Subject: Wall painting robot for corridor work

Hello,

We repaint corridors in schools, hospitals and stations, and build our own field equipment. Most of that work is the scuffed band between 0.6 and 1.4 m above the floor. We want a floor-standing, two-axis Cartesian robot that sprays this band one patch at a time while our painter masks the next. Twenty a year would equip our crews.

Each patch should be at least 450 mm wide. The axes should run at 300 mm/s along the wall and 250 mm/s upright. The robot carries our stock automatic air gun (0.3 kg, 30 mm round barrel, 1.4 mm nozzle, 270 Nl/min, opens at 3 bar) with 0.5 kg in reserve. The nozzle works 200 to 300 mm from the wall. Its flat fan must suit level and upright passes; setting it by hand will do. Paint is water-based, thinned to 0.3 Pa s, at 0.3 l/min, with at least half a litre on board. Site compressors give 6 bar.

At work it may take up 2.3 m along the wall and 1.1 m out from it, under a 2.3 m ceiling. Two people carry it between patches, so 30 kg is the limit. Floors are uneven, the air is full of paint mist, and everything gets wiped down with water.

Our own cabinet holds the controller, the stop button and the motor drivers (2.8 A a phase). It gives 48 V and 24 V DC, and the robot may draw 200 W. If power fails or someone hits stop, the gun must shut and nothing may sink.

We aim for 4,000 euros a robot in parts and bought units, without tooling that twenty a year can't pay for. We have a general workshop with welding, machining, woodwork and a paint booth. Our suppliers cover castings, mouldings, printed parts, sheet metal, extrusions, rubber, electronics and surface treatment.

Regards,
Equipment manager

---

**What the band and the corridor ask for**

The gun has to travel at least 0.8 m upright and 0.45 m sideways. I take 1,100 and 550 mm, which leaves room for run-in at each end of a pass. The boom's middle, and so the nozzle, runs from 506 to 1,606 mm above the floor.

The worst load case is the gun fully out at the top, with the 0.5 kg reserve on it. It loads the boom, the wheels, the mast and the base together. The lift must also hold its load without power.

**One mast and a sliding boom**

A portal with two masts would hold the gun stiffly. It needs a second profile, wheel set and belt, more than 5 kg on a machine of about 27 kg, and that breaks the 30 kg limit. One mast it is.

The gun could run on a fixed sideways beam. That puts a second wheeled carriage at the far end; at 0.8 kg and 0.98 m it adds 0.8 × 9.81 × 0.98 = 8 N m. Instead the whole boom slides through the carriage, and its tail balances part of its weight. Fully out, the head with its reserve (1 kg at 984 mm) and the boom with fittings (about 2.7 kg, centred near 253 mm) bring 9.7 + 6.7 = 16 N m to the mast.

The patch then lies 434 to 984 mm left of the mast's centre, clear of the 800 mm wide base. The price is a long tail, which I come back to in the check.

**Boom, mast and wheels**

The boom is 40 × 40 slotted aluminium profile, 1,400 long. At full reach the gun hangs 946 mm beyond the last lower wheel. Counting only the top and bottom skins (second moment about 28,000 mm⁴), 9.8 N there and the profile's own weight bend it by less than 2 mm. A 30 mm square with the same walls would sag about (40/30)³ = 2.4 times as far.

The mast is 80 × 40 profile, 1,780 long, with its broad side along the wall, because the 16 N m acts in that plane. Eight acetal wheels of 40 mm run in the V mouths of its side slots, in two groups 160 apart. Each group takes 16 / 0.16 = 100 N across its axles and, because the boom hangs behind the mast, a smaller load along them, which is light work for two 608 bearings a wheel, rated at about 1,370 N static each. Four more wheels hold the boom. The wheels on one side of each track sit on eccentrics, so play is set with a spanner and the tracks need no machining. Ground rails would be stiffer, but they cost more and collect paint.

**Lift: hold first, then move**

About 9.2 kg rises. With a ramp of 1 m/s² it needs 9.2 × (9.81 + 1) = 100 N. A NEMA 23 stepper gives 1.2 N m at the cabinet's 2.8 A. Directly on a 20-tooth pulley of 15.9 mm pitch radius that is 75 N, less than the 90 N that hangs there. A 5:1 planetary reducer at 90 % gives 339 N peak and about 180 N at speed. The motor turns at 250 / 100 × 5 × 60 = 750 rpm.

A screw of 10 mm lead would have to turn at 1,500 rpm over more than a metre, in paint mist. A 15 mm steel-corded belt is cheaper and wipes clean. Its clamp holds eight teeth of each end. With 150 N of belt tension that is at most (150 + 339) / 8 = 61 N a tooth, still to be checked against the belt maker's limit.

The spring-applied brake of 1 N m sits on the motor and holds 1 × 5 / 0.0159 = 314 N at the belt. It closes when the 24 V drops.

**Traverse: no reducer needed**

About 4 kg at 2 m/s² is 8 N; with chain and wheels I allow 12 N. The same motor size drives directly. At the full 2.8 A it could push with 75 N, and at the boom's greatest height of 1.6 m that is 120 N m, more than the 84 N m that tip the robot. So its driver is set to half current, 1.4 A. That leaves 19 N at speed and 38 N peak, or 61 N m. It runs without an encoder. Both axes have a switch and a rubber buffer at each end.

**A base that the wall cuts short**

The nozzle sits 190 mm behind the mast's centre. For 250 mm to the wall, the rear leg can be only 380 long. The front leg is 500, which keeps the robot within 1.1 m of the wall. A crossbar on each leg's end carries two of the four threaded feet, 740 apart, which take up uneven floors. The crossbars are angles of 4 mm aluminium sheet, 800 long and 1.1 kg each. Two dowels locate the mast on the 80 × 80 cross beam, which carries no feet and is only 300 long, and two 10 mm angle gussets hold it square.

Single feet under the legs' ends and at the sides would leave the centre of mass 216 mm inside the nearest tipping edge, and 27 × 9.81 × 0.216 / 1.5 = 38 N at 1.5 m would topple the robot. A common stability test pushes with a fifth of the weight, here 53 N, which asks for 53 × 1.5 / (27 × 9.81) = 0.30 m. The worst case is the boom out, the cup full and the reserve on the gun. The boom then pulls with 16 N m to the left, and the lift drive, pump and junction box, less the cup, with at least 2 N m to the right. So I estimate the centre of mass 14 / (27 × 9.81) = 0.053 m left of the mast's centre. That is 370 - 53 = 317 mm inside the line of the left feet, and the other edges lie farther off. It takes 27 × 9.81 × 0.317 = 84 N m to tip the robot, or 56 N at 1.5 m. That is only 6 % above the 53 N and rests on my estimate, so stability isn't shown yet.

**Turning the fan**

The gun sits in a turned holder whose journal runs in the head bracket. A 5 mm pin in a curved slot stops it at 0 and 90 degrees. A disc spring pressing with 290 N holds it by friction, about 2 N m as an estimate. A motor here would add mass at the worst place for a setting that changes once a wall.

**Getting paint to the gun**

A cup on the head would feed by gravity, but 0.9 kg at 0.98 m adds nearly 9 N m. The 600 ml cup therefore sits on the mast. Its head over the gun is only about 0.03 bar at the top of the stroke, while 5.3 m of 6 mm bore loses 2.5 bar at 0.3 l/min. A small 24 V diaphragm pump at the foot makes up the difference. With lift and nozzle it works against 3.4 bar, and its bypass opens at 3.5.

A solenoid valve on the boom, closed at rest, gives the gun its air, so losing 24 V also shuts the gun.

**Cables and hoses**

One drag chain serves the lift and a smaller one the boom. A short fixed length of chain crosses the mast to bring the traverse motor's cable to its side. The cabinet plugs into four round sockets on a gasketed junction box. An earth wire runs to the gun against static.

**Making twenty a year**

A 5,000 euro mould would add 250 euros to each robot of the first year. So the price aim rules out moulds and dies:

- The frame is stock profile, sawn and drilled, with slot nuts in place of welding.
- The carriage plates are 6 mm aluminium, laser cut. Axle holes and eccentric seats are finished in one jig, because they set the wheel lines.
- Crossbars and bent brackets are sheet of 3 or 4 mm, mostly with one bend.
- The cup holder, junction box, hood and belt anchors are printed in nylon powder, which allows pockets and bosses without tooling.
- Wheels, spacers and the gun holder are turned, with both bearing seats of a wheel cut in one chucking.

Motors, reducer, belts, chains, pump, valve, regulator and switches are bought.

**Assembly and service**

Bolt up and level the base, stand the mast on its dowels, then fit the lift drive and the lower stop. The mast carriage is built on the bench and slides on from the top. After that come the top idler and the belt, the boom plate with its drive, the boom, the head, the cup and the chains. Try everything with water first, and home at low speed.

For cleaning, the cup unscrews by hand and a cock at the strainer shuts off its hose. A drain cock at the pump lets off pressure and rinses the line. For carrying, a spring pin locks the boom.

**Check against the brief**

- Band and patch: met; between the limit switches 519 to 1,593 mm high and 526 mm wide.
- Nozzle distance: met; 250 mm as set, 238 mm with the rear leg's end touching the wall.
- Speeds and 0.5 kg reserve: met by calculation at full reach, with 180 N for the lift's 100 and 19 N for the traverse's allowed 12; to be tested.
- Fan both ways: met, 0 and 90 degrees.
- Paint on board: met, 600 ml.
- Paint flow: to be tested. The pump has 0.1 bar in hand, so thicker paint must be thinned. If the flow falls short, the paint tube needs a wider bore.
- Air: to be tested. I estimate that 4.5 bar at the regulator leaves 3.3 at the gun.
- Room: met; 2.02 m along the wall over the full travel, 0.99 m out from it, 2.07 m high.
- Mass: about 27 kg, adding up the pieces; to be weighed. The catch and covers called for below must fit in the 3 kg left.
- 200 W: to be tested. Lift and traverse deliver 45 + 6 W, and brake, valve and pump take 25 W; motor losses come on top.
- Stop and power failure: springs close the valve and the brake, which holds 314 N against the 90 N hanging there; to be tested. I must ask the buyer whether stop cuts the 24 V, and whether the cabinet has a closed-loop driver for the lift's encoder.
- Uneven floors: to be tested; each foot has 19 mm of levelling.
- Mist and wiping down: not met yet; the lift motor, its encoder and brake stand open and need a hood or sealed types, and then a test.
- 4,000 euros: not costed; the parts must be priced before release. Stock profile, belts, one small motor size and no moulds serve it.

All five of these weak spots stay open; the first two are misses that can hurt someone, and must go:

- Nothing catches the carriage if the lift belt parts. A spring-loaded catch on it must grip the mast once the belt goes slack, at the cost of some lifted mass. Its grip, its spring and the slack that sets it off have to be worked out.
- Only the lift pulley is guarded; wheels, belts and top idler are open. Printed covers must close their nips. Their shapes have to be worked out round the moving carriage, chains and cables.
- The robot can still be pushed over, by 56 N at 1.5 m. Keep people clear, and never run the boom into a side wall. The centre of mass has to be worked out piece by piece, and the crossbars lengthened if the margin goes. Can the painter mask out of its reach? That is a question for the buyer.
- A lost step on the traverse goes unseen until the next homing. It needs an encoder, or homing before every patch.
- The tail ends 1.44 m right of the nozzle, so that much wall before a right-hand corner is painted by hand. The buyer has yet to say if that will do.

The model that follows has neither the catch nor these covers yet. To do next, and all three hold up its release:

1. Push the robot with 53 N at 1.5 m, with the boom out, the cup full and the reserve on the gun, and watch how far it sways on its legs.
2. Draw in the catch and the covers, and drop-test the catch with the full carriage.
3. Try the traverse at its lower current with the reserve on the gun.

design.py (build123d, millimetres) builds the pieces and their assembly, and ends with product, the parts list, where each made piece names the folder of its shop programs. Its other words: bodies: what moves as one, the first standing still; joins: how the copies of a body hold; joints: a tree, each at 0 in the pose drawn; stops: copies that meet at the end of a range; loops: pins that close a linkage; couples: gears, screws, belts and cables; cables: drawn only; order: each copy with the way it comes from, and how far; show: about six seconds of the product at work; yearly: how many are made in a year; spec: the ratings, loads, sizes and flows of such a product; drives: what moves each axis; tools: tool points with their payload. Part 1 of 4:

FILE: design.py
"""Vertical Cartesian wall painting robot: a carriage climbs a mast, a boom slides through it, and a spray gun at the boom's end faces the wall at +y."""

import math
from collections import defaultdict, namedtuple
from contextlib import contextmanager
from functools import cache

from build123d import *


RIGHT, LEFT, BACK, FRONT, UP, DOWN = Vector(1, 0, 0), Vector(-1, 0, 0), Vector(0, 1, 0), Vector(0, -1, 0), Vector(0, 0, 1), Vector(0, 0, -1)
BASED = (Align.CENTER, Align.CENTER, Align.MIN)
CLEAR = {3: 3.4, 4: 4.5, 5: 5.5, 6: 6.6, 8: 9}  # clearance holes, ISO 273 medium
PITCH = {3: 0.5, 4: 0.7, 5: 0.8, 6: 1, 8: 1.25}
SUNK = 2.24  # countersink across the thread's diameter, ISO 10642
EDGE = 0.5  # chamfer on turned ends, at the mouths of seats and round the carriage plates
PILOT = 2.3  # hole for a 2.9 tapping screw
KEEPER = (3.2, 9, 0.8)  # large washer, ISO 7093
PLATE, HEAVY, LIGHT = 6, 4, 3  # aluminium plate, and the two thicknesses of sheet

# Slotted profiles
Series = namedtuple("Series", "cell slot bevel lip hook room depth wall web core corner")
SERIES_40 = Series(40, 8, 1.75, 4.5, 7, 10.5, 13.5, 1.8, 1.4, 6.8, 3)
SERIES_30 = Series(30, 8.2, 0.5, 2.1, 0, 8.25, 9.5, 1.6, 1.3, 6.8, 2)
SERIES_20 = Series(20, 6.4, 1.3, 1.8, 0, 5.5, 6.5, 1.4, 1, 4.2, 1.5)
CORE_THREAD, CORE_DEPTH = 8, 20  # end screws
DOWEL_D, DOWEL_L, DOWEL_IN, DOWEL_SEAT, DOWEL_HOLE = 8, 24, 16, 7.98, 8.3  # two dowels in the mast's foot find its place on the beam

# Base
BASE_WIDTH, BEAM, BEAM_L, BASE_TOP, CAP = 800, 80, 300, 130, 3
LEG, FRONT_LEG = 60, 500
REAR_LEG = 380  # as long as the wall allows: the nozzle stands 250 from it
FOOT_SPAN, FOOT_D, FOOT_H, FOOT_STUD = 740, 60, 36, 30  # every tipping edge lies 300 or more from the centre of mass
CORNER_PATH, CORNER_W, CORNER_HOLE = [(0, 0), (40, 0), (40, 40)], 65, 22
CORNER_SLOT = 15  # takes the beam's and the leg's slots on either hand
FOOT_PATH, FOOT_IN = [(0, 0), (BEAM + HEAVY, 0), (BEAM + HEAVY, 52)], 34
GUSSET_FOOT, GUSSET_T, FRONT_GUSSET_H = 100, 10, 150  # stock angles, drawn without their root radius
REAR_GUSSET_H, GUSSET_FOOT_HOLES, GUSSET_LOW_HOLE, GUSSET_EDGE = 100, (32, 85), 30, 15

# Mast and axes
MAST_W, MAST_D, MAST_L = 80, 40, 1780
MAST_TOP, MAST_SLOT = BASE_TOP + MAST_L, SERIES_40.cell / 2
BOOM_Z = 1456
LIFT = (-950, 150)
BOOM, BOOM_ENDS, BOOM_SLOT = 40, (-660, 740), SERIES_20.cell / 2

# Wheels and idlers, on two sealed bearings 608 each
BEARING_BORE, BEARING_D, BEARING_W, BEARING_RING, SHIM = 8, 22, 7, 12.5, 1
WHEEL_D, WHEEL_W, WHEEL_TIP, WHEEL_RIB, WHEEL_SEAT = 40, 2 * BEARING_W + SHIM, 5.5, 19, 21.92
IDLER_D, IDLER_SEAT = 32, 21.99  # a T5 belt takes 30 or more on its back
PRELOAD = 0.05  # the eccentrics press each wheel so far into its slot
SPACER_D, SPACER_L, SPACER_NOSE, NOSE_L, AXLE_HOLE = 14, 24.5, 11.5, 2, 8.2
ECCENTRIC, ECCENTRIC_SEAT, ECCENTRIC_BOSS, BOSS_L, BOSS_EDGE = 0.5, 12, 11.95, 5.5, 0.3
ECCENTRIC_FLATS, ECCENTRIC_HEX, HEAVY_WASHER = 17, 10, (8.4, 21, 4)  # axles are tightened to 15 N m, 10 kN: 85 MPa under the hexagon, 45 under the washer
STANDOFF_D, STANDOFF_L, STANDOFF_THREAD = 14, 37, 12

# Carriage; places on its plates are (x, height over the boom's middle)
MAST_PLATE_Y = SPACER_L + WHEEL_W / 2  # front faces
BOOM_PLATE_Y = MAST_PLATE_Y + PLATE + STANDOFF_L
TRACK_Y = BOOM_PLATE_Y + PLATE + SPACER_L + WHEEL_W / 2  # the boom's rear slots, in which its wheels run
BOOM_Y = TRACK_Y - BOOM_SLOT
BOOM_FRONT, BOOM_BACK, BOOM_TOP, BOOM_UNDER = BOOM_Y - BOOM / 2, BOOM_Y + BOOM / 2, BOOM_Z + BOOM / 2, BOOM_Z - BOOM / 2
MAST_WHEEL_X = MAST_W / 2 + WHEEL_D / 2 - (SERIES_40.slot + 2 * SERIES_40.bevel - WHEEL_TIP) / 2 - PRELOAD
BOOM_WHEEL_V = BOOM / 2 + WHEEL_D / 2 - (SERIES_20.slot + 2 * SERIES_20.bevel - WHEEL_TIP) / 2 - PRELOAD
MAST_WHEEL_ROWS = [-26 + 160 * group + 42 * row for group in (0, 1) for row in (0, 1)]
UPPER_WHEEL_X, LOWER_WHEEL_X = (-65, 110), (-38, 83)
STANDOFFS = [(-35, -64), (38, -64), (-35, 104), (50, 104)]
TONGUES = (-130, 210)  # the mast plate's ends, which meet the buffers
MAST_PLATE = [(-40, TONGUES[0]), (0, TONGUES[0]), (0, -78), (50, -78), (50, -46), (80, -46), (80, 196), (0, 196), (0, TONGUES[1]), (-40, TONGUES[1]), (-40, 196), (-70, 196), (-70, -78), (-40, -78)]
MAST_PLATE_WINDOWS = [(0, -5, 72, 84), (0, 152, 72, 56)]  # x, v, width, height
BOOM_PLATE = [(-99, -126), (-57, -126), (-57, -78), (50, -78), (50, -58), (90, -58), (90, -80), (135, -80), (135, -46), (166, -46), (172, -24), (208, -24), (208, 132),
              (-72, 132), (-72, 180), (-100, 180), (-100, 132), (-136, 132), (-136, 59), (-82, 59), (-82, -53), (-120, -53), (-120, -80), (-99, -80)]
BOOM_PLATE_WINDOWS = [(22, -12, 88, 56), (12, 79, 60, 56), (131, 1, 70, 30)]  # the upper one lets a key at the belt clamp
PARK_X, PARK_THREAD, PARK_PIN, PARK_HOLE, PARK_TRAVEL, PARK_L, PARK_GAP = 190, 10, 5, 5.3, 5, 17, 0.8  # index plunger that holds the boom for carrying
EAR_HOLE = (-88, 164)  # for the strap that holds the tubes' loop

# Belts and pulleys, 20 teeth of 5 mm pitch
TOOTH, TEETH = 5, 20
PITCH_R = TOOTH * TEETH / (2 * math.pi)
Belt = namedtuple("Belt", "width back land height root tip")
HTD, T5 = Belt(15, 1.17, 0.57, 1.9, 3, 1.8), Belt(10, 0.5, 0.5, 1.2, 2.65, 1.8)
Pulley = namedtuple("Pulley", "over groove hub bore key")
LIFT_PULLEY, TRAVERSE_PULLEY = Pulley(30.69, 2.16, 8, 14, 5), Pulley(30.99, 1.95, 6, 8, 0)
PULLEY_FLANGE, PULLEY_FLANGE_D, PULLEY_HUB_D = 1.5, 36, 23
TOP_IDLER_W = HTD.width + 2 + 2 * PULLEY_FLANGE
SLEEVE_L = TOP_IDLER_W - 2 * BEARING_W

# Lift drive
DRIVE_Z = 275
TOP_IDLER_Z = 1860
BELT_X, BELT_Y = MAST_SLOT, MAST_PLATE_Y + PLATE + HTD.back + PITCH_R  # the belt's back lies on the mast plate
NEMA, NEMA_HOLES, NEMA_PILOT, NEMA_SHAFT, NEMA_FLANGE = 56.4, 47.14, 38.1, 21, 5  # NEMA 23
MOTOR_L, ENCODER_L, BRAKE_L = 56, 20, 27
REDUCER_D, REDUCER_L, REDUCER_PILOT, REDUCER_PCD, REDUCER_RATIO, HUB_SCREW = 60, 48, 40, 52, 5, 7  # planetary reducer, frame 60
REDUCER_HOLES = [(a * REDUCER_PCD / 2 / math.sqrt(2), b * REDUCER_PCD / 2 / math.sqrt(2)) for a in (-1, 1) for b in (-1, 1)]
DRIVE_PATH, DRIVE_W, DRIVE_SLOT, DRIVE_SCREWS, DRIVE_DROP = [(0, 0), (112, 0), (112, 122)], 116, 18, (-40, 0, 40), 30
FORK_W, FORK_D, FORK_H, FORK_GAP, FORK_SLOT, FORK_AXLE, FORK_BOLT, FORK_JACKS = 36, 50, 53, TOP_IDLER_W + 2 * SHIM, 33, 12, 43, (-10, 10)
GUARD_W, GUARD_D, GUARD_TOP, GUARD_WALL, GUARD_SLOT, GUARD_LUG, GUARD_SCREWS = 53, 34, 35, 2.5, 7, 3, [(-12, -35), (12, -35)]
MAST_CAP_REAR = 68
CLAMP_V, CLAMP_W, CLAMP_L, CLAMP_T, CLAMP_GROOVE, CLAMP_DEPTH = 79, 36, 80, 8, 3.2, 2.2
CLAMP_HOLES = [(a * 12.5, b * 20) for a in (-1, 1) for b in (-1, 1)]
BUFFER_D, BUFFER_H, BUFFER_STUD, SENSOR_L, SENSOR_GAP, SENSOR_HOLE = 20, 15, 18, 45, 1.5, 12.3
STOP_PATH, STOP_W, STOP_SCREWS, STOP_BUFFER, STOP_SENSOR = [(0, 0), (56, 0), (56, 36), (98, 36)], 40, (10, 29), 17, 84

# Traverse drive
MOTOR_AT, IDLER_X = (-102, 91), (-28, 56)  # the idlers' nuts stand clear of the lift belt on either hand
RUN_V, RUN_Y = BOOM / 2 + 4, BOOM_PLATE_Y + PLATE + 2 * SHIM + WHEEL_W / 2  # the belt's pitch line over the boom
IDLER_R = IDLER_D / 2 + T5.back  # to the pitch line
IDLER_V = RUN_V + IDLER_R - PRELOAD
ANCHOR_X, ANCHOR_L, ANCHOR_H, ANCHOR_SCREWS = (-610, 680), 40, 10, (-10, 10)
ANCHOR_FRONT, ANCHOR_RIB, KEEPER_H = RUN_Y - T5.width / 2 - 0.2 - BOOM_Y, (16, 13), 8
JACK_PATH, JACK_SCREW, JACK_H = [(0, 0), (26, 0), (26, 28)], 9, 19
HOOD, HOOD_D, HOOD_WALL, HOOD_SCREWS, PLUG_AT, PLUG_LUG = 63, 60, 2.5, [(-22, 35), (-2, 35)], (0, 44, 21), 4
MOTOR_LEAD, LEAD_SLOT = 18, 8
PEG_X, PEG_D, PEG_L, PEG_BORE, PEG_SEAT, PEG_FOOT, PEG_SCREW = (-360, 441), 16, 52, 10, 17, 46, 28
BUFFER_X, BUFFER_V = (-80, 125), -36  # close under the boom, where the pegs have a short lever
BUFFER_BLOCK, BUFFER_SCREWS = (20, 25, 39), (-7.5, 7.5)
SENSOR_LEAD = 4  # with the peg's radius, a switch opens 12 mm before its buffer is met
TRAVERSE = (BUFFER_X[1] + BUFFER_H + PEG_D / 2 - PEG_X[1], BUFFER_X[0] - BUFFER_H - PEG_D / 2 - PEG_X[0])
TRAVERSE_SENSORS = [(x + way * (BUFFER_H + PEG_D / 2 + SENSOR_LEAD), v) for x, way, v in zip(BUFFER_X, (-1, 1), (-66, -33))]

# Head, valve and tail
HEAD_X, HEAD_SWING, HEAD_END, HEAD_ARM, HEAD_ARM_H, HEAD_SCREWS = -691, 90, 52, 125, 46, (52, 72, 92, 112)
DISC_D, LEVER_L, LEVER_DROP, LEVER_ROOT, LEVER_TIP = 56, 122, 6, 12, 7
JOURNAL, JOURNAL_D, JOURNAL_L, WASHER_D, WASHER_BORE, WASHER_T = 16, 15.94, 9.5, 26, 16.2, 4
PIN_D, PIN_L, PIN_R, PIN_ANGLE, PIN_SLOT, PIN_SEAT, PIN_HOLE = 5, 24, 16.5, 135, 5.3, 4.98, 9
HOLDER_D, HOLDER_L, HOLDER_FLOOR, HOLDER_BORE, HOLDER_SCREW, HOLDER_THREAD, PIN_DEPTH = 42, 35, 13, 30, 25, 14, 8
SPRING_H = 0.6  # the disc spring as fitted, 0.85 free: it presses with 290 N, and the head holds 2 N m
GUN, GUN_BARREL, GUN_L, GUN_PORTS, GUN_EARTH, NOZZLE = 36, 28, 44, (39, 61), 50, 94
VALVE_X, VALVE_V, VALVE_PLATE, VALVE_HOLES = -482, 4, (44, 48), [(-17.5, 9), (17.5, 9)]
TAIL_X, TAIL_W, TAIL_H, TAIL_SCREWS, TAIL_EYE = 700, 100, 48, (-34, -14), (13, 2)
RING_AT, RING_D, RING_BORE, RING_T, RING_SCREWS = (-3, -80), 92, 55, 10, (30, 150, 270)
CLIP_X, CLIP_TUBES, CLIP_CABLE, CLIP_EARTH = (60, -150, -380), (2.5, 11), -18, 17.5
HOSE_D, TUBE_D, SHORT_TUBE_D = 10, 8, 6  # polyurethane with a wall of 1: suction, paint and air supply, valve to gun

# Paint cup, 600 ml, outlet M16 x 1.5
CUP_X, CUP_Z, CUP_D, CUP_H, CUP_NECK, CUP_CONE, LID_D = -78, 1868, 84, 192, 22, (20, 62), 90
CUP_RING_D, CUP_RING_H, CUP_NECK_D, CUP_SCREWS, LEVEL_Z, LEVEL_BOSS = 91, 82, 33, (-44, -24), 71, 54
CUP_LEG, CUP_PLAY, GASKET, GASKET_ROOM = 12, 0.5, (16, 21, 4), 3.2  # the gasket is squeezed by a fifth when the cup sits in its cone
OUTLET_FLATS, OUTLET_PLAY, FITTING_HEX, OUTLET_KEEPER = 24, 0.4, 5, (0, 15.3)  # the outlet stays in the holder when the cup is unscrewed
REGULATOR_Z, REGULATOR_LUGS, LUG_T, PUMP_X, PUMP_SCREW, STRAINER_Z = 65, 26, 4.6, 109, 22, 268
PUMP_IN, PUMP_OUT, DRAIN_AT, STRAINER_IN, STRAINER_OUT, STRAINER_AXIS, COCK_D, COCK_L = 48, 20, -52, 96, 26, 13, 8, 12

# Junction box and board
BOX_X, BOX_W, BOX_H, BOX_D, BOX_WALL, BOX_FLOOR = 108, 116, 124, 63, 3, 8
BOX_SCREWS = [(x, y) for x in (40, -25) for y in (-46, 46)]
LID_SCREWS = [(a * (BOX_W / 2 - 6), b * (BOX_H / 2 - 6)) for a in (-1, 1) for b in (-1, 1)]
LID_GASKET, LID_GAP, LID_STOP, LID_LIP, LID_RIM, LID_PLAY = 3, 2, 6, 4, 2.5, 0.4  # the foam is squeezed by a third when the lid sits on its stops
GLANDS, CONDUIT_Z = [(a * x, z) for a in (-1, 1) for x, z in ((31, 11), (44, 25), (31, 39))] + [(-16, 53), (16, 53)], 25
SEAL_WAYS = {"motor": (4.5, 0, 6.5), "left": (-1.5, -5.3, 4), "right": (-1.5, 5.3, 4), "valve": (-5.5, 0, 4)}  # x, y and diameter of the cables in the conduit's seal
SOCKETS = {"Traverse": (-17, 19), "Signal": (17, 19), "Lift": (-17, 46), "Encoder": (17, 46)}
SOCKET_HOLE = 16.3  # GX16
EARTHS, TOOTHED, TERMINAL_T, TERMINAL_L, TERMINAL_AXIS = [(88, -42), (56, -22)], (4.3, 8, 0.8), 0.75, 17, 1.65  # earth screws on the drive bracket, their toothed washers and ring terminals
BOARD_AT, BOARD_W, BOARD_H, BOARD_T, BOARD_Z, BOARD_R = (-12, 8), 76, 84, 1.6, 11, 2
BOARD_HOLES = [(a * 33, b * 37) for a in (-1, 1) for b in (-1, 1)]
HEADER_H = 7  # keyed plugs on the board
HEADERS = {"brake": (-26, -4), "pump": (-14, -4), "valve": (-2, -4), "lower": (27, -4), "level": (12, -4), "upper": (-25, 14), "left": (-10, 14), "right": (5, 14), "cabinet": (6, 33)}

# Drag chains
Chain = namedtuple("Chain", "pitch height width cheek pin bolt screw radius links")
LIFT_CHAIN, BOOM_CHAIN = Chain(45, 36, 50, 3, 10, 12, 5, 55, 21), Chain(40, 20, 32, 2, 6, 7.2, 3, 75, 17)  # wide enough to give tubes a fifth and cables a tenth of play
PAD_D, CONDUIT_CLIP_Z = 18, 372
CHAIN_Y = -MAST_D / 2 - PLATE - LIFT_CHAIN.width / 2
CHAIN_START, CHAIN_END = (LIFT_CHAIN.bolt - MAST_SLOT, 1060), (116, BOOM_Z + 63)
CHAIN_STRAIGHT, CHAIN_FOOT = 10, (96, 102, 112)  # the fixed run: upright links, then headings of those that swing out at the foot
CURL = (-20, 6, 33, 54, 90)  # the headings of the length that crosses the mast, from its left end
BRIDGE_AT, BRIDGE_T, BRIDGE_W, BRIDGE_SCREWS, BRIDGE_THREAD = (145, 60), 10, 30, [(0, -9), (0, 9)], 14
BRIDGE_L = BOOM_PLATE_Y - CHAIN_Y + LIFT_CHAIN.width / 2 + PLATE
POST_AT, POST_HEADING, POST_W, POST_H = (112, 110), 30, 16, 25
BLOCK_AT, BLOCK_L, BLOCK_T, BLOCK_SCREWS, BLOCK_SHIFT = (186, 9), 50, 10, (-15, 5), 11
POST_L = BOOM_BACK + BLOCK_T - BOOM_PLATE_Y - PLATE
BOOM_CHAIN_Y = BOOM_BACK + BLOCK_T + BOOM_CHAIN.width / 2
ANGLE, ANGLE_T, ANGLE_HOLE, ANGLE_END = (20, 40), 1.5, 8.5, 25  # stock angle for the lift chain's guide and the boom chain's shelf
ANGLE_EDGE = 0.3  # chamfer on its sawn ends
GUIDE_TOP, GUIDE_L, SHELF_X, SHELF_L = 1700, 590, 202, 360
BACK_BEND = 1  # degrees that a link gives against its stops


def polar(r, degrees, centre=(0, 0)):
    return centre[0] + r * math.cos(math.radians(degrees)), centre[1] + r * math.sin(math.radians(degrees))


def square(pitch, centre=(0, 0)):
    return [(centre[0] + a * pitch / 2, centre[1] + b * pitch / 2) for a in (-1, 1) for b in (-1, 1)]


def place(at, z=UP, x=None):
    """A copy's place: its origin, and where its own z and x point."""
    z = Vector(z)
    return Location(Plane(Vector(at), x_dir=x if x is not None else (UP if abs(z.X) > 0.9 else RIGHT), z_dir=z))


def standing(x, y, z, heading=0):
    """Upright, its own z toward the viewer, its own x at that heading."""
    return place((x, y, z), FRONT, Vector(math.cos(math.radians(heading)), 0, math.sin(math.radians(heading))))


def rods(points, d, length, axis=UP):
    """Round bars that start at the points: pins, bosses, and the holes that are taken out of a piece."""
    return [Solid.make_cylinder(d / 2, length, Plane(Vector(*p), z_dir=axis)) for p in points]


def countersinks(points, d, top):
    return [Solid.make_cone(0, SUNK * d / 2, SUNK * d / 2, Plane((*p, top - SUNK * d / 2))) for p in points]


def lead_ins(points, d, z, into):
    """Chamfers at the mouths of seats."""
    return [Solid.make_cone(d / 2 + 2 * EDGE, d / 2 - EDGE, 3 * EDGE, Plane(Vector(*p, z) - into * EDGE, z_dir=into)) for p in points]


def turned(outline):
    """A solid of revolution about z, from its (radius, z) outline."""
    with BuildPart() as body:
        with BuildSketch(Plane.XZ):
            Polygon(*outline, align=None)
        revolve(axis=Axis.Z)
    return body.part


def hexagon(across, z, height):
    with BuildPart() as body:
        with BuildSketch(Plane.XY.offset(z)):
            RegularPolygon(across / 2, 6, major_radius=False)
        extrude(amount=height)
    return body.part


def bent(path, t, width, corner=5):
    """A strip of thickness t, bent square at a radius of t. path is its underside in x and z; its free corners are rounded."""
    ways = [(Vector(*b) - Vector(*a)).normalized() for a, b in zip(path, path[1:])]
    lefts = [Vector(-w.Y, w.X) * t for w in ways]
    upper = [Vector(*p) + n for p, n in zip(path, [lefts[0], *(a + b for a, b in zip(lefts, lefts[1:])), lefts[-1]])]
    with BuildPart() as strip:
        with BuildSketch(Plane.XZ) as side:
            Polygon(*path, *[(p.X, p.Y) for p in upper[::-1]], align=None)
            for under, over, a, b in zip(path[1:], upper[1:], ways, ways[1:]):
                outer, inner = (Vector(*under), over) if a.cross(b).Z > 0 else (over, Vector(*under))
                fillet(side.vertices().sort_by_distance(inner)[0], t)
                fillet(side.vertices().sort_by_distance(outer)[0], 2 * t)
        extrude(amount=width / 2, both=True)
        if corner:
            ends = [(Vector(*path[k]) + upper[k]) / 2 for k in (0, -1)]
            fillet([strip.edges().sort_by(lambda e: (e.center() - Vector(p.X, y, p.Y)).length)[0] for p in ends for y in (-width / 2, width / 2)], corner)
    return strip.part


# ---------------------------------------------------------------- profiles

def cores(s, nx, ny):
    return [((i - (nx - 1) / 2) * s.cell, (j - (ny - 1) / 2) * s.cell) for i in range(nx) for j in range(ny)]


@cache
def section(s, nx, ny):
    """A slotted profile of nx by ny cells: T-slots with V mouths, a core hole in each cell, hollows between the cells and in the corners."""
    h, floor = s.cell / 2, s.cell / 2 - s.depth
    lip = [(s.hook, h - s.lip), (s.hook, h - s.wall), (s.room, h - s.wall)] if s.hook else [(s.room, h - s.lip)]
    slot = [(s.slot / 2 + s.bevel, h), (s.slot / 2, h - s.bevel), (s.slot / 2, h - s.lip), *lip, (s.room, s.room + s.web), (floor - s.web, floor)]
    side = h - s.room - s.web
    hollow = [(side, h - s.wall), (side, s.room), (s.depth, floor - s.web), (s.depth, s.web - floor), (side, -s.room), (side, s.wall - h)]
    with BuildSketch() as profile:
        RectangleRounded(nx * s.cell, ny * s.cell, s.corner)
        for turn, across, along in ((0, nx, ny), (90, ny, nx), (180, nx, ny), (270, ny, nx)):
            with Locations(Rotation(0, 0, turn)):
                with Locations(*[(x, (along - 1) * h) for x, _ in cores(s, across, 1)]):
                    Polygon(*slot[::-1], *[(-x, y) for x, y in slot], align=None, mode=Mode.SUBTRACT)
                if across > 1:
                    with Locations((0, (along - 1) * h)):
                        Polygon(*hollow[::-1], *[(-x, y) for x, y in hollow], align=None, mode=Mode.SUBTRACT)
                if (void := h - s.room - 2 * s.wall) >= 3:
                    with Locations((across * h - s.wall - void / 2, along * h - s.wall - void / 2)):
                        RectangleRounded(void, void, s.corner / 2, mode=Mode.SUBTRACT)
        if nx > 1 and ny > 1:
            Rectangle(2 * s.depth, 2 * s.depth, mode=Mode.SUBTRACT)
        with Locations(*cores(s, nx, ny)):
            Circle(s.core / 2, mode=Mode.SUBTRACT)
    return profile.sketch


def sawn(s, nx, ny, length, tapped=False):
    with BuildPart() as bar:
        extrude(section(s, nx, ny), amount=length, dir=UP)
        if tapped:
            add(rods([(*p, length) for p in cores(s, nx, ny)], CORE_THREAD, CORE_DEPTH, DOWN), mode=Mode.SUBTRACT)
    return bar.part


DOWEL_HOLES = [(BEAM / 2, 0, BEAM_L / 2 - CAP + x) for x, _ in cores(SERIES_40, 2, 1)]


def make_cross_beam():
    with BuildPart() as beam:
        add(sawn(SERIES_40, 2, 2, BEAM_L - 2 * CAP))
        add(rods(DOWEL_HOLES, DOWEL_HOLE, SERIES_40.wall + 1, LEFT), mode=Mode.SUBTRACT)
    return beam.part


def make_front_leg():
    return sawn(SERIES_30, 2, 2, FRONT_LEG, tapped=True)


def make_rear_leg():
    return sawn(SERIES_30, 2, 2, REAR_LEG, tapped=True)


def make_mast():
    with BuildPart() as mast:
        add(sawn(SERIES_40, 2, 1, MAST_L, tapped=True))
        add(rods(cores(SERIES_40, 2, 1), DOWEL_SEAT, DOWEL_IN + 1) + lead_ins(cores(SERIES_40, 2, 1), DOWEL_SEAT, 0, UP), mode=Mode.SUBTRACT)
        add([Solid.make_cone(DOWEL_SEAT / 2, 0, 0.3 * DOWEL_D, Plane((*p, DOWEL_IN + 1))) for p in cores(SERIES_40, 2, 1)], mode=Mode.SUBTRACT)
    return mast.part


PARK_SEAT = (0, BOOM / 2, PARK_X - BOOM_ENDS[0])


def make_boom():
    with BuildPart() as boom:
        add(sawn(SERIES_20, 2, 2, BOOM_ENDS[1] - BOOM_ENDS[0]))
        add(rods([PARK_SEAT], PARK_HOLE, SERIES_20.wall + 1, FRONT), mode=Mode.SUBTRACT)
    return boom.part


def angle_holes(length):
    return [(ANGLE_HOLE, 0, z) for z in (ANGLE_END, length / 2, length - ANGLE_END)]


def light_angle(length):
    with BuildPart() as bar:
        with BuildSketch():
            Polygon((0, 0), (ANGLE[0], 0), (ANGLE[0], ANGLE_T), (ANGLE_T, ANGLE_T), (ANGLE_T, ANGLE[1]), (0, ANGLE[1]), align=None)
        extrude(amount=length)
        chamfer(bar.edges().filter_by(Plane.XY).filter_by(lambda e: e.length > 2 * ANGLE_T), ANGLE_EDGE)
        add(rods(angle_holes(length), CLEAR[5], ANGLE_T, BACK), mode=Mode.SUBTRACT)
    return bar.part


def make_chain_guide():
    """Keeps the lift chain's standing run upright."""
    return light_angle(GUIDE_L)


def make_chain_shelf():
    """Carries the boom chain's lower run."""
    return light_angle(SHELF_L)


GUSSET_LEG_HOLES = [(x, a * SERIES_30.cell / 2) for x in GUSSET_FOOT_HOLES for a in (-1, 1)]
REGULATOR_HOLES = [(0, a * REGULATOR_LUGS, REGULATOR_Z) for a in (-1, 1)]


def gusset_mast_holes(height):
    return [(0, a * MAST_SLOT, z) for z in (GUSSET_LOW_HOLE, height - GUSSET_EDGE) for a in (-1, 1)]


def angle_bracket(height):
    with BuildPart() as gusset:
        with BuildSketch(Plane.XZ):
            Polygon((0, 0), (GUSSET_FOOT, 0), (GUSSET_FOOT, GUSSET_T), (GUSSET_T, GUSSET_T), (GUSSET_T, height), (0, height), align=None)
        extrude(amount=MAST_W / 2, both=True)
        add(rods(GUSSET_LEG_HOLES, CLEAR[6], GUSSET_T) + rods(gusset_mast_holes(height), CLEAR[6], GUSSET_T, RIGHT), mode=Mode.SUBTRACT)
    return gusset.part


def make_front_gusset():
    with BuildPart() as gusset:
        add(angle_bracket(FRONT_GUSSET_H))
        add(rods(REGULATOR_HOLES, 4, GUSSET_T, RIGHT), mode=Mode.SUBTRACT)  # M4 for the regulator
    return gusset.part


def make_rear_gusset():
    return angle_bracket(REAR_GUSSET_H)


# ---------------------------------------------------------------- bent sheet

def make_corner_bracket():
    corner = CORNER_PATH[1][0]
    with BuildPart() as bracket:
        add(bent(CORNER_PATH, HEAVY, CORNER_W))
        for face in (Plane((corner - CORNER_HOLE, 0, 0)), Plane((corner, 0, CORNER_HOLE), x_dir=UP, z_dir=LEFT)):
            with BuildSketch(face):
                with Locations((0, -CORNER_SLOT), (0, CORNER_SLOT)):
                    SlotCenterToCenter(CORNER_SLOT, CLEAR[6], rotation=90)
            extrude(amount=HEAVY, mode=Mode.SUBTRACT)
    return bracket.part


def make_crossbar():
    """Carries two feet across a leg's end."""
    with BuildPart() as bar:
        add(bent(FOOT_PATH, HEAVY, BASE_WIDTH))
        add(rods(square(SERIES_30.cell, (LEG / 2, 0)), CLEAR[CORE_THREAD], HEAVY), mode=Mode.SUBTRACT)
        add(rods([(FOOT_PATH[1][0], a * FOOT_SPAN / 2, FOOT_IN) for a in (-1, 1)], 8, HEAVY, LEFT), mode=Mode.SUBTRACT)  # M8 for the feet
    return bar.part


DRIVE_BOX_HOLES = [(DRIVE_PATH[1][0], y, BOX_X - x - MAST_W / 2) for x, y in BOX_SCREWS]
DRIVE_GUARD_HOLES = [(DRIVE_SLOT + BELT_Y + x, DRIVE_DROP + y) for x, y in GUARD_SCREWS]


def make_drive_bracket():
    shaft = DRIVE_SLOT + BELT_Y
    with BuildPart() as bracket:
        add(bent(DRIVE_PATH, HEAVY, DRIVE_W, 8))
        add(rods([(DRIVE_SLOT, y) for y in DRIVE_SCREWS], CLEAR[6], HEAVY), mode=Mode.SUBTRACT)
        add(rods([(shaft, DRIVE_DROP)], REDUCER_PILOT + 0.3, HEAVY), mode=Mode.SUBTRACT)
        add(rods([(shaft + x, DRIVE_DROP + y) for x, y in REDUCER_HOLES], CLEAR[5], HEAVY), mode=Mode.SUBTRACT)
        with BuildSketch(Plane((DRIVE_PATH[1][0], 0, BOX_X - MAST_W / 2 - 5), x_dir=UP, z_dir=LEFT)):  # window behind the motor
            RectangleRounded(90, 68, 10)
        extrude(amount=HEAVY, mode=Mode.SUBTRACT)
        add(rods(DRIVE_GUARD_HOLES + EARTHS, 4, HEAVY), mode=Mode.SUBTRACT)  # M4 for the guard and the earth screws
        add(rods(DRIVE_BOX_HOLES, 4, HEAVY, LEFT), mode=Mode.SUBTRACT)  # M4 for the junction box
    return bracket.part


def make_stop_bracket():
    with BuildPart() as bracket:
        add(bent(STOP_PATH, HEAVY, STOP_W))
        add(rods([(x, 0) for x in STOP_SCREWS], CLEAR[6], HEAVY), mode=Mode.SUBTRACT)
        add(rods([(STOP_PATH[1][0], 0, STOP_BUFFER)], CLEAR[6], HEAVY, LEFT), mode=Mode.SUBTRACT)
        add(rods([(STOP_SENSOR, 0, STOP_PATH[2][1])], SENSOR_HOLE, HEAVY), mode=Mode.SUBTRACT)
    return bracket.part


def make_jack_bracket():
    with BuildPart() as bracket:
        add(bent(JACK_PATH, LIGHT, BOOM))
        add(rods([(JACK_SCREW, a * BOOM_SLOT) for a in (-1, 1)], CLEAR[5], LIGHT), mode=Mode.SUBTRACT)
        add(rods([(JACK_PATH[1][0], 0, JACK_H)], CLEAR[5], LIGHT, LEFT), mode=Mode.SUBTRACT)
    return bracket.part


def make_peg_foot():
    with BuildPart() as foot:
        with BuildSketch():
            with Locations((PEG_FOOT / 2 - PEG_D / 2, 0)):
                SlotOverall(PEG_FOOT, PEG_D)
            with Locations((0, 0), (PEG_SCREW, 0)):
                Circle(CLEAR[5] / 2, mode=Mode.SUBTRACT)
        extrude(amount=LIGHT)
    return foot.part


# ---------------------------------------------------------------- aluminium plates

def plate(outline, windows, corner):
    with BuildPart() as blank:
        with BuildSketch() as shape:
            Polygon(*outline, align=None)
            fillet(shape.vertices(), corner)
            for x, y, width, height in windows:
                with Locations((x, y)):
                    RectangleRounded(width, height, 10, mode=Mode.SUBTRACT)
        extrude(amount=PLATE)
    return blank.part


# Holes of the carriage plates by size; those of 4, 5 and 10 are tapped M4, M5 and M10 x 1
MAST_PLATE_HOLES = {AXLE_HOLE: [(-MAST_WHEEL_X, v) for v in MAST_WHEEL_ROWS],
                    ECCENTRIC_SEAT: [(MAST_WHEEL_X, v - ECCENTRIC) for v in MAST_WHEEL_ROWS],
                    CLEAR[6]: STANDOFFS,
                    4: [(BELT_X + x, CLAMP_V + v) for x, v in CLAMP_HOLES]}
BUFFER_BLOCK_X = [x - way * BUFFER_BLOCK[0] / 2 for x, way in zip(BUFFER_X, (-1, 1))]
BUFFER_HOLES = [(x, BUFFER_V + v) for x in BUFFER_BLOCK_X for v in BUFFER_SCREWS]
BRIDGE_HOLES = [(BRIDGE_AT[0] + x, BRIDGE_AT[1] + v) for x, v in BRIDGE_SCREWS]
POST_HOLES = [polar(BOOM_CHAIN.bolt, POST_HEADING + a, POST_AT) for a in (90, -90)]
BOOM_PLATE_HOLES = {AXLE_HOLE: [(x, BOOM_WHEEL_V) for x in UPPER_WHEEL_X] + [(x, IDLER_V) for x in IDLER_X],
                    ECCENTRIC_SEAT: [(x - ECCENTRIC, -BOOM_WHEEL_V) for x in LOWER_WHEEL_X],
                    CLEAR[6]: STANDOFFS,
                    CLEAR[5]: BRIDGE_HOLES,
                    CLEAR[4]: POST_HOLES,
                    CLEAR[3]: [(MOTOR_AT[0] + x, MOTOR_AT[1] + v) for x, v in HOOD_SCREWS],
                    4: [EAR_HOLE],
                    5: square(NEMA_HOLES, MOTOR_AT) + BUFFER_HOLES,
                    PARK_THREAD: [(PARK_X, 0)]}


def make_mast_plate():
    with BuildPart() as carrier:
        add(plate(MAST_PLATE, MAST_PLATE_WINDOWS, 5))
        chamfer(carrier.edges().filter_by(Plane.XY), EDGE)
        for d, points in MAST_PLATE_HOLES.items():
            add(rods(points, d, PLATE), mode=Mode.SUBTRACT)
        add(lead_ins(MAST_PLATE_HOLES[ECCENTRIC_SEAT], ECCENTRIC_SEAT, PLATE, DOWN), mode=Mode.SUBTRACT)
    return carrier.part


def make_boom_plate():
    with BuildPart() as carrier:
        add(plate(BOOM_PLATE, BOOM_PLATE_WINDOWS, 6))
        add(rods([MOTOR_AT], NEMA_PILOT + 0.3, PLATE), mode=Mode.SUBTRACT)
        chamfer(carrier.edges().filter_by(Plane.XY), EDGE)
        add(rods(TRAVERSE_SENSORS, SENSOR_HOLE, PLATE), mode=Mode.SUBTRACT)
        for d, points in BOOM_PLATE_HOLES.items():
            add(rods(points, d, PLATE), mode=Mode.SUBTRACT)
        add(lead_ins(BOOM_PLATE_HOLES[ECCENTRIC_SEAT], ECCENTRIC_SEAT, 0, UP), mode=Mode.SUBTRACT)
    return carrier.part


def pivots(start, headings, pitch):
    points = [start]
    for heading in headings:
        points.append(polar(pitch, heading, points[-1]))
    return points


def bolts(chain, pivot, heading):
    """The two screws of an anchor link."""
    return [polar(chain.bolt, heading + a, polar(chain.pitch / 2, heading, pivot)) for a in (90, -90)]


CURL_PIVOTS = pivots(CHAIN_END, [h + 180 for h in CURL[::-1]], LIFT_CHAIN.pitch)[::-1]
CHAIN_PLATE_HOLES = {CLEAR[5]: BRIDGE_HOLES + [(x, z - BOOM_Z) for x, z in bolts(LIFT_CHAIN, CHAIN_END, -90)],
                     5: [(x, z - BOOM_Z) for x, z in bolts(LIFT_CHAIN, CURL_PIVOTS[0], CURL[0])]}  # M5


def make_chain_plate():
    """Carries the lift chain's moving end behind it, and the length that crosses the mast before it"""
    line = [Vector(x, z - BOOM_Z) for x, z in CURL_PIVOTS]
    line[0] = (line[0] + line[1]) / 2
    with BuildPart() as carrier:
        with BuildSketch():
            for a, b in zip(line, line[1:]):
                with Locations((a + b) / 2):
                    SlotCenterToCenter((b - a).length, LIFT_CHAIN.height + 1, rotation=math.degrees(math.atan2(b.Y - a.Y, b.X - a.X)))
            with Locations((BRIDGE_AT[0] + BRIDGE_T, BRIDGE_AT[1])):
                RectangleRounded(BRIDGE_W, BRIDGE_W, 4, align=(Align.MAX, Align.CENTER))
        extrude(amount=PLATE)
        for d, points in CHAIN_PLATE_HOLES.items():
            add(rods(points, d, PLATE), mode=Mode.SUBTRACT)
    return carrier.part


JACK_HOLES = [(BELT_X + x, BELT_Y) for x in FORK_JACKS]


def make_mast_cap():
    with BuildPart() as cap:
        add(plate([(-MAST_W / 2, -MAST_D / 2), (MAST_W / 2, -MAST_D / 2), (MAST_W / 2, MAST_CAP_REAR), (-5, MAST_CAP_REAR), (-MAST_W / 2, MAST_D / 2)], [], SERIES_40.corner))
        add(rods(cores(SERIES_40, 2, 1), CLEAR[CORE_THREAD], PLATE) + rods(JACK_HOLES, CLEAR[5], PLATE), mode=Mode.SUBTRACT)
    return cap.part


def make_chain_pad():
    with BuildPart() as pad:
        Cylinder(PAD_D / 2, PLATE, align=BASED)
        Hole(PLATE / 2)
    return pad.part


HEAD_HOLES = [(x, a * BOOM_SLOT) for x in HEAD_SCREWS for a in (-1, 1)]


def make_head_bracket():
    with BuildPart() as bracket:
        with BuildSketch() as shape:
            with Locations((HEAD_ARM / 2, 0)):
                RectangleRounded(HEAD_ARM, HEAD_ARM_H, 3)
            Circle(HEAD_END / 2)
            Circle(JOURNAL / 2, mode=Mode.SUBTRACT)
            with BuildLine(mode=Mode.PRIVATE) as way:
                CenterArc((0, 0), PIN_R, PIN_ANGLE, HEAD_SWING)
            SlotArc(way.wire(), PIN_SLOT, mode=Mode.SUBTRACT)  # the pin's way; its ends are the head's stops
        extrude(amount=PLATE)
        add(rods(HEAD_HOLES, CLEAR[5], PLATE), mode=Mode.SUBTRACT)
        add(lead_ins([(0, 0)], JOURNAL, 0, UP), mode=Mode.SUBTRACT)
    return bracket.part


def make_head_disc():
    with BuildPart() as disc:
        with BuildSketch() as shape:
            Circle(DISC_D / 2)
            with Locations(Rotation(0, 0, -LEVER_DROP)):
                Polygon((0, -LEVER_ROOT / 2), (LEVER_L, -LEVER_TIP / 2), (LEVER_L, LEVER_TIP / 2), (0, LEVER_ROOT / 2), align=None)
            fillet([v for v in shape.vertices() if v.X > LEVER_L / 2], 3)
            fillet([v for v in shape.vertices() if 0 < v.X < LEVER_L / 2], 6)
        extrude(amount=PLATE)
        add(rods([(0, 0)], CLEAR[6], PLATE) + rods([polar(PIN_R, PIN_ANGLE)], PIN_D + 0.1, PLATE), mode=Mode.SUBTRACT)
    return disc.part


VALVE_SCREWS, VALVE_THREADS = [(0, -BOOM_SLOT), (0, BOOM_SLOT)], [(x, v + VALVE_V) for x, v in VALVE_HOLES]


def make_valve_plate():
    with BuildPart() as pad:
        with BuildSketch():
            RectangleRounded(*VALVE_PLATE, 3)
        extrude(amount=PLATE)
        add(rods(VALVE_SCREWS, CLEAR[5], PLATE), mode=Mode.SUBTRACT)
        add(countersinks(VALVE_SCREWS, 5, PLATE), mode=Mode.SUBTRACT)
        add(rods(VALVE_THREADS, 3, PLATE), mode=Mode.SUBTRACT)  # M3
    return pad.part


RING_HOLES = [polar((RING_D + RING_BORE) / 4, a) for a in RING_SCREWS]
TAIL_HOLES, TAIL_RING_HOLES = [(x, a * BOOM_SLOT) for x in TAIL_SCREWS for a in (-1, 1)], [(RING_AT[0] + x, RING_AT[1] + y) for x, y in RING_HOLES]


def make_tail_plate():
    with BuildPart() as tail:
        with BuildSketch() as shape:
            w, h, (x, y) = TAIL_W / 2, TAIL_H / 2, RING_AT
            Polygon((w, -h), (w, h), (-w, h), (-w, -h), (x - RING_D / 2, y), (x + RING_D / 2, y), align=None)
            fillet(shape.vertices().group_by(Axis.Y)[-1], 3)
            with Locations(RING_AT):
                Circle(RING_D / 2)
                Circle(RING_BORE / 2 + 1, mode=Mode.SUBTRACT)
        extrude(amount=PLATE)
        add(rods(TAIL_HOLES, CLEAR[5], PLATE) + rods([TAIL_EYE], CLEAR[8], PLATE), mode=Mode.SUBTRACT)
        add(rods(TAIL_RING_HOLES, CLEAR[3], PLATE), mode=Mode.SUBTRACT)
    return tail.part


# ---------------------------------------------------------------- turned

def roller(tread, seat):
    """A wheel's body: two bearing seats with a rib between them, inside the tread's upper half."""
    w = WHEEL_W / 2
    half = [*tread, (seat / 2 + EDGE, w), (seat / 2, w - EDGE), (seat / 2, SHIM / 2), (WHEEL_RIB / 2, SHIM / 2)]
    return turned(half + [(r, -z) for r, z in half[::-1]])


WHEEL_SIDE = WHEEL_D / 2 - (WHEEL_W - WHEEL_TIP) / 2  # the flanks lie at 45 degrees, as the slots' mouths


def make_wheel():
    return roller([(WHEEL_D / 2, WHEEL_TIP / 2), (WHEEL_SIDE, WHEEL_W / 2)], WHEEL_SEAT)


def make_idler():
    return roller([(IDLER_D / 2, WHEEL_W / 2 - EDGE), (IDLER_D / 2 - EDGE, WHEEL_W / 2)], IDLER_SEAT)


def make_wheel_spacer():
    step = SPACER_L - NOSE_L
    return turned([(AXLE_HOLE / 2, 0), (SPACER_D / 2, 0), (SPACER_D / 2, step), (SPACER_NOSE / 2, step), (SPACER_NOSE / 2, SPACER_L), (AXLE_HOLE / 2, SPACER_L)])


def make_eccentric():
    with BuildPart() as spacer:
        add(hexagon(ECCENTRIC_FLATS, 0, ECCENTRIC_HEX))
        add(turned([(0, -BOSS_L), (ECCENTRIC_BOSS / 2 - BOSS_EDGE, -BOSS_L), (ECCENTRIC_BOSS / 2, BOSS_EDGE - BOSS_L), (ECCENTRIC_BOSS / 2, 0), (SPACER_D / 2, 0),
                    (SPACER_D / 2, SPACER_L - NOSE_L), (SPACER_NOSE / 2, SPACER_L - NOSE_L), (SPACER_NOSE / 2, SPACER_L), (0, SPACER_L)]))
        add(rods([(ECCENTRIC, 0, -BOSS_L)], AXLE_HOLE, SPACER_L + BOSS_L), mode=Mode.SUBTRACT)
    return spacer.part


def make_standoff():
    with BuildPart() as post:
        Cylinder(STANDOFF_D / 2, STANDOFF_L, align=BASED)
        chamfer(post.edges().filter_by(GeomType.CIRCLE), EDGE)
        Hole(5 / 2)
        add(rods([(0, 0, 0), (0, 0, STANDOFF_L - STANDOFF_THREAD)], 6, STANDOFF_THREAD), mode=Mode.SUBTRACT)  # M6 from both ends
    return post.part


def make_stop_peg():
    with BuildPart() as peg:
        Cylinder(PEG_D / 2, PEG_L, align=BASED)
        chamfer(peg.edges().filter_by(GeomType.CIRCLE), EDGE)
        with Locations((0, 0, PEG_L)):
            CounterBoreHole(CLEAR[5] / 2, PEG_BORE / 2, PEG_L - PEG_SEAT)
    return peg.part


def make_friction_washer():
    with BuildPart() as washer:
        Cylinder(WASHER_D / 2, WASHER_T, align=BASED)
        Hole(WASHER_BORE / 2)
    return washer.part


HOLDER_PIN = polar(PIN_R, 180 - PIN_ANGLE)
HOLDER_SCREWS = (0, 90)


def make_gun_holder():
    r, j, b = HOLDER_D / 2, JOURNAL_D / 2, HOLDER_BORE / 2
    with BuildPart() as holder:
        add(turned([(2.5, -JOURNAL_L), (j - EDGE, -JOURNAL_L), (j, EDGE - JOURNAL_L), (j, 0), (r - EDGE, 0), (r, EDGE), (r, HOLDER_L - EDGE), (r - EDGE, HOLDER_L),
                    (b + EDGE, HOLDER_L), (b, HOLDER_L - EDGE), (b, HOLDER_FLOOR), (2.5, HOLDER_FLOOR)]))
        add(rods([(0, 0, -JOURNAL_L)], 6, HOLDER_THREAD), mode=Mode.SUBTRACT)  # M6 for the clamp screw
        add(rods([HOLDER_PIN], PIN_SEAT, PIN_HOLE) + [Solid.make_cone(PIN_SEAT / 2, 0, 0.3 * PIN_D, Plane((*HOLDER_PIN, PIN_HOLE)))], mode=Mode.SUBTRACT)
        for a in HOLDER_SCREWS:  # M5 for the set screws
            add(rods([(*polar(b - 1, a), HOLDER_SCREW)], 5, r - b + 1, Vector(polar(1, a))), mode=Mode.SUBTRACT)
    return holder.part


# ---------------------------------------------------------------- sawn, milled and drilled

FORK_BELT, FORK_THREAD = BELT_Y - MAST_D / 2 - FORK_D / 2, 14


def make_idler_fork():
    with BuildPart() as fork:
        Box(FORK_W, FORK_D, FORK_H, align=BASED)
        Box(FORK_GAP, FORK_D, FORK_SLOT, align=BASED, mode=Mode.SUBTRACT)
        chamfer(fork.edges().filter_by(Axis.Y).group_by(Axis.Z)[0].sort_by(Axis.X)[1:3], EDGE)
        add(rods([(-FORK_W / 2, FORK_BELT, FORK_AXLE)], AXLE_HOLE, FORK_W, RIGHT), mode=Mode.SUBTRACT)
        add(rods([(0, -FORK_D / 2, FORK_BOLT)], CLEAR[6], FORK_D, BACK), mode=Mode.SUBTRACT)
        add(rods([(x, FORK_BELT, FORK_H) for x in FORK_JACKS], 5, FORK_THREAD, DOWN), mode=Mode.SUBTRACT)  # M5 for the jack screws
    return fork.part


CLAMP_GROOVES = [k * TOOTH - CLAMP_L / 2 for k in range(CLAMP_L // TOOTH + 1)]


def make_belt_clamp():
    """Holds both ends of the lift belt, eight teeth each."""
    with BuildPart() as clamp:
        Box(CLAMP_W, CLAMP_L, CLAMP_T - CLAMP_DEPTH, align=BASED)
        with BuildSketch(Plane.XY.offset(CLAMP_T - CLAMP_DEPTH)):
            Rectangle(HTD.width, CLAMP_L)
            with Locations(*[(0, y) for y in CLAMP_GROOVES]):
                Rectangle(HTD.width, CLAMP_GROOVE, mode=Mode.SUBTRACT)
        extrude(amount=CLAMP_DEPTH)
        add(rods(CLAMP_HOLES, CLEAR[4], CLAMP_T), mode=Mode.SUBTRACT)
    return clamp.part


BUFFER_THREAD = (BUFFER_BLOCK[0] / 2, 0, TRACK_Y - BOOM_PLATE_Y - PLATE)


def make_buffer_block():
    with BuildPart() as block:
        Box(*BUFFER_BLOCK, align=BASED)
        add(rods([(0, v) for v in BUFFER_SCREWS], CLEAR[5], BUFFER_BLOCK[2]), mode=Mode.SUBTRACT)
        add(rods([BUFFER_THREAD], 6, BUFFER_BLOCK[0], LEFT), mode=Mode.SUBTRACT)  # M6 for the buffer
    return block.part


def make_chain_bridge():
    """Reaches past the mast from the boom plate to the chain plate."""
    with BuildPart() as bar:
        Box(BRIDGE_T, BRIDGE_W, BRIDGE_L, align=BASED)
        add(rods(BRIDGE_SCREWS, 5, BRIDGE_THREAD) + rods([(*p, BRIDGE_L) for p in BRIDGE_SCREWS], 5, BRIDGE_THREAD, DOWN), mode=Mode.SUBTRACT)  # M5
    return bar.part


POST_THREADS, POST_THREAD = [(0, -BOOM_CHAIN.bolt), (0, BOOM_CHAIN.bolt)], 12


def make_chain_post():
    with BuildPart() as post:
        Box(POST_W, POST_H, POST_L, align=BASED)
        add(rods(POST_THREADS, 3, POST_THREAD) + rods([(*p, POST_L) for p in POST_THREADS], 4, POST_THREAD, DOWN), mode=Mode.SUBTRACT)  # M3 for the chain, M4 for the plate
    return post.part


BLOCK_CHAIN_HOLES = [(BLOCK_SHIFT, BLOCK_AT[1] + a * BOOM_CHAIN.bolt) for a in (-1, 1)]


def make_chain_block():
    with BuildPart() as block:
        Box(BLOCK_L, BOOM, BLOCK_T, align=BASED)
        add(rods([(x, -BOOM_SLOT) for x in BLOCK_SCREWS], CLEAR[5], BLOCK_T), mode=Mode.SUBTRACT)
        add(rods(BLOCK_CHAIN_HOLES, 3, BLOCK_T), mode=Mode.SUBTRACT)  # M3
    return block.part


# ---------------------------------------------------------------- printed

def toothed_side(belt, point, teeth, play=0.0):
    """The toothed side of a belt. point(s, h) lies s along the pitch line and h toward the belt's back."""
    root, tip = belt.root / 2 + play, belt.tip / 2 + play
    return [point(k * TOOTH + u, -belt.land - h) for k in teeth for u, h in ((-root, 0), (-tip, belt.height + play), (tip, belt.height + play), (root, 0))]


def straight_belt(x0, x1, v, play=0.0):
    with BuildSketch() as side:
        teeth = toothed_side(T5, lambda s, h: (s, v + h), range(math.floor(x0 / TOOTH) + 1, math.ceil(x1 / TOOTH)), play)
        Polygon((x0, v - T5.land), *teeth, (x1, v - T5.land), (x1, v + T5.back), (x0, v + T5.back), align=None)
    return side.sketch


def make_belt_anchor():
    """The belt's end is pushed into the toothed slot from the front, and a washer keeps it there."""
    with BuildPart() as anchor:
        with BuildSketch(Plane.YZ) as side:
            rib = ANCHOR_FRONT + ANCHOR_RIB[0]
            Polygon((ANCHOR_FRONT, 0), (BOOM / 2, 0), (BOOM / 2, ANCHOR_H), (rib + 3, ANCHOR_H), (rib, ANCHOR_RIB[1]), (ANCHOR_FRONT, ANCHOR_RIB[1]), align=None)
            fillet(side.vertices().sort_by_distance((BOOM, BOOM))[0], 2)
        extrude(amount=ANCHOR_L / 2, both=True)
        slot = Plane.XZ.offset(-ANCHOR_FRONT) * straight_belt(-ANCHOR_L, ANCHOR_L, RUN_V - BOOM / 2, 0.1)
        extrude(slot, amount=T5.width + 0.3, dir=BACK, mode=Mode.SUBTRACT)
        add(rods([(0, ANCHOR_FRONT, KEEPER_H)], PILOT, 11, BACK), mode=Mode.SUBTRACT)
        add(rods([(x, BOOM_SLOT) for x in ANCHOR_SCREWS], CLEAR[5], ANCHOR_H), mode=Mode.SUBTRACT)
    return anchor.part

def make_belt_tensioner():
    """An anchor with a lug for the jack screw."""
    with BuildPart() as tensioner:
        add(make_belt_anchor())
        with BuildSketch(Plane.XZ.offset(-5)) as lug:
            Polygon((-ANCHOR_L / 2, ANCHOR_H), (ANCHOR_L / 2 - 6, ANCHOR_H), (2, JACK_H + 7), (-ANCHOR_L / 2, JACK_H + 7), align=None)
            fillet(lug.vertices().group_by(Axis.Y)[-1], 2)
        extrude(amount=10)
        add(rods([(-ANCHOR_L / 2, 0, JACK_H)], 6, 18, RIGHT), mode=Mode.SUBTRACT)  # for a heat-set insert M5
    return tensioner.part


def make_tail_ring():
    with BuildPart() as ring:
        Cylinder(RING_D / 2, RING_T, align=BASED)
        Hole(RING_BORE / 2)
        fillet(ring.edges().group_by(Axis.Z)[-1], 3)
        add(rods(RING_HOLES, PILOT, RING_T - 2), mode=Mode.SUBTRACT)
    return ring.part


def make_tube_clip():
    top = TUBE_D + 2.5
    with BuildPart() as clip:
        with BuildSketch(Plane.YZ) as side:
            Polygon((-23, 0), (21.5, 0), (21.5, top), (-4, top), (-4, PLATE), (-23, PLATE), align=None)
            fillet(side.vertices().group_by(Axis.Y)[-1], 1.5)
            for middle, width, height in ((sum(CLIP_TUBES) / 2, CLIP_TUBES[1] - CLIP_TUBES[0] + TUBE_D + 0.2, TUBE_D + 0.2), (CLIP_CABLE, 4.4, 4.2), (CLIP_EARTH - 1, 4.6, 2.4)):
                with Locations((middle, height / 2)):
                    Rectangle(width, height, mode=Mode.SUBTRACT)
        extrude(amount=6, both=True)
        add(rods([(0, -BOOM_SLOT)], CLEAR[5], PLATE), mode=Mode.SUBTRACT)
    return clip.part


def make_motor_hood():
    """Keeps paint mist off the traverse motor, and carries its plug."""
    x, v, z = PLUG_AT
    with BuildPart() as hood:
        with BuildSketch():
            RectangleRounded(HOOD, HOOD, 5)
        extrude(amount=HOOD_D)
        fillet(hood.edges().group_by(Axis.Z)[-1], 2)
        with BuildSketch():
            RectangleRounded(HOOD - 2 * HOOD_WALL, HOOD - 2 * HOOD_WALL, 2.5)
        extrude(amount=HOOD_D - HOOD_WALL, mode=Mode.SUBTRACT)
        with BuildSketch(Plane.XZ.offset(HOOD / 2)):  # vents in the underside
            with Locations((0, HOOD_D / 2)), GridLocations(8, 0, 5, 1):
                SlotOverall(36, 4, rotation=90)
        extrude(amount=-HOOD_WALL, mode=Mode.SUBTRACT)
        with Locations(*[(a, b - 0.5) for a, b in HOOD_SCREWS]):
            Box(8, 9, 10, align=BASED)
        add(rods(HOOD_SCREWS, PILOT, 8.5), mode=Mode.SUBTRACT)
        with BuildSketch(Plane.YZ.offset(x)):  # lug for the socket
            with Locations((v, z)):
                Circle(11.5)
                with Locations((-7, 0)):
                    Rectangle(14, 23)
                Circle(SOCKET_HOLE / 2, mode=Mode.SUBTRACT)
        extrude(amount=PLUG_LUG)
        with BuildSketch(Plane.YZ.offset(HOOD / 2)):  # slot that passes over the motor's lead as the hood slides on
            with Locations((MOTOR_LEAD, 0)):
                SlotCenterToCenter(2 * z, LEAD_SLOT, rotation=90)
        extrude(amount=-HOOD_WALL, mode=Mode.SUBTRACT)
    return hood.part


def make_pulley_guard():
    """Covers the lift pulley and its nips; it slides on over the belt, which leaves by two slots."""
    inner = GUARD_W - 2 * GUARD_WALL
    with BuildPart() as guard:
        with BuildSketch() as shape:
            with Locations((0, GUARD_TOP)):
                Rectangle(GUARD_W, GUARD_TOP + GUARD_W / 2, align=(Align.CENTER, Align.MAX))
            fillet(shape.vertices(), 6)
        extrude(amount=GUARD_D)
        with BuildSketch():
            with Locations((0, GUARD_TOP - GUARD_WALL)):
                RectangleRounded(inner, GUARD_TOP + inner / 2 - GUARD_WALL, 6 - GUARD_WALL, align=(Align.CENTER, Align.MAX))
            with Locations(*[(a * (PITCH_R - HTD.land), GUARD_TOP) for a in (-1, 1)]):
                Rectangle(GUARD_SLOT, 4 * GUARD_WALL)
        extrude(amount=GUARD_D - GUARD_WALL, mode=Mode.SUBTRACT)
        with BuildSketch():
            with Locations((0, GUARD_SCREWS[0][1] + 1.5)):
                RectangleRounded(40, 17, 2)
            with Locations(*GUARD_SCREWS):
                Circle(CLEAR[4] / 2, mode=Mode.SUBTRACT)
        extrude(amount=GUARD_LUG)
    return guard.part


def make_cup_holder():
    mast = -MAST_W / 2 - CUP_X
    with BuildPart() as holder:
        add(turned([(0, -FITTING_HEX), (CUP_NECK_D / 2, -FITTING_HEX), (CUP_NECK_D / 2, CUP_CONE[0] - 2), (CUP_RING_D / 2, CUP_CONE[1] - 2), (CUP_RING_D / 2, CUP_RING_H), (0, CUP_RING_H)]))
        fillet(holder.edges().filter_by(GeomType.CIRCLE).filter_by_position(Axis.Z, 1, CUP_RING_H - 1), 6)
        with BuildSketch(Plane.YZ.offset(mast - CUP_LEG)):  # leg on the mast's side
            with Locations((0, (MAST_TOP - CUP_Z + CUP_SCREWS[0] - 8) / 2)):
                RectangleRounded(30, MAST_TOP - CUP_Z - CUP_SCREWS[0] + 8, 4)
        extrude(amount=CUP_LEG)
        with Locations((mast / 2, 0, 6)):
            Box(mast - CUP_LEG, CUP_LEG, MAST_TOP - CUP_Z - 6, align=BASED)
        add(rods([(0, CUP_D / 2 - 2, LEVEL_Z)], 20, LEVEL_BOSS - CUP_D / 2 + 2, BACK))  # boss for the level switch
        add(rods([(*OUTLET_KEEPER, -FITTING_HEX)], 8, FITTING_HEX + CUP_CONE[0] + 2))  # boss for the outlet's keeper
        slope = (CUP_CONE[1] - CUP_CONE[0]) / (CUP_D - CUP_NECK) * 2
        neck, ring = CUP_NECK / 2 + CUP_PLAY, CUP_D / 2 + CUP_PLAY
        add(turned([(0, 0), (neck, 0), (neck, CUP_CONE[0] + CUP_PLAY * slope), (ring, CUP_CONE[1] + CUP_PLAY * slope), (ring, CUP_RING_H), (0, CUP_RING_H)]), mode=Mode.SUBTRACT)
        add(rods([(0, LEVEL_BOSS, LEVEL_Z)], 11, 16, FRONT), mode=Mode.SUBTRACT)  # core hole for M12 x 1
        add(hexagon(OUTLET_FLATS + OUTLET_PLAY, -FITTING_HEX, FITTING_HEX), mode=Mode.SUBTRACT)  # pocket that keeps the outlet from turning
        add(rods([(*OUTLET_KEEPER, -FITTING_HEX)], PILOT, 10), mode=Mode.SUBTRACT)
        add(rods([(mast, 0, z) for z in CUP_SCREWS], CLEAR[6], CUP_LEG, LEFT), mode=Mode.SUBTRACT)
    return holder.part


BOARD_POSTS = [(BOARD_AT[0] + x, BOARD_AT[1] + y) for x, y in BOARD_HOLES]


BOX_MOUTH = (BOX_W - 2 * BOX_WALL, BOX_H - BOX_WALL - BOX_FLOOR)
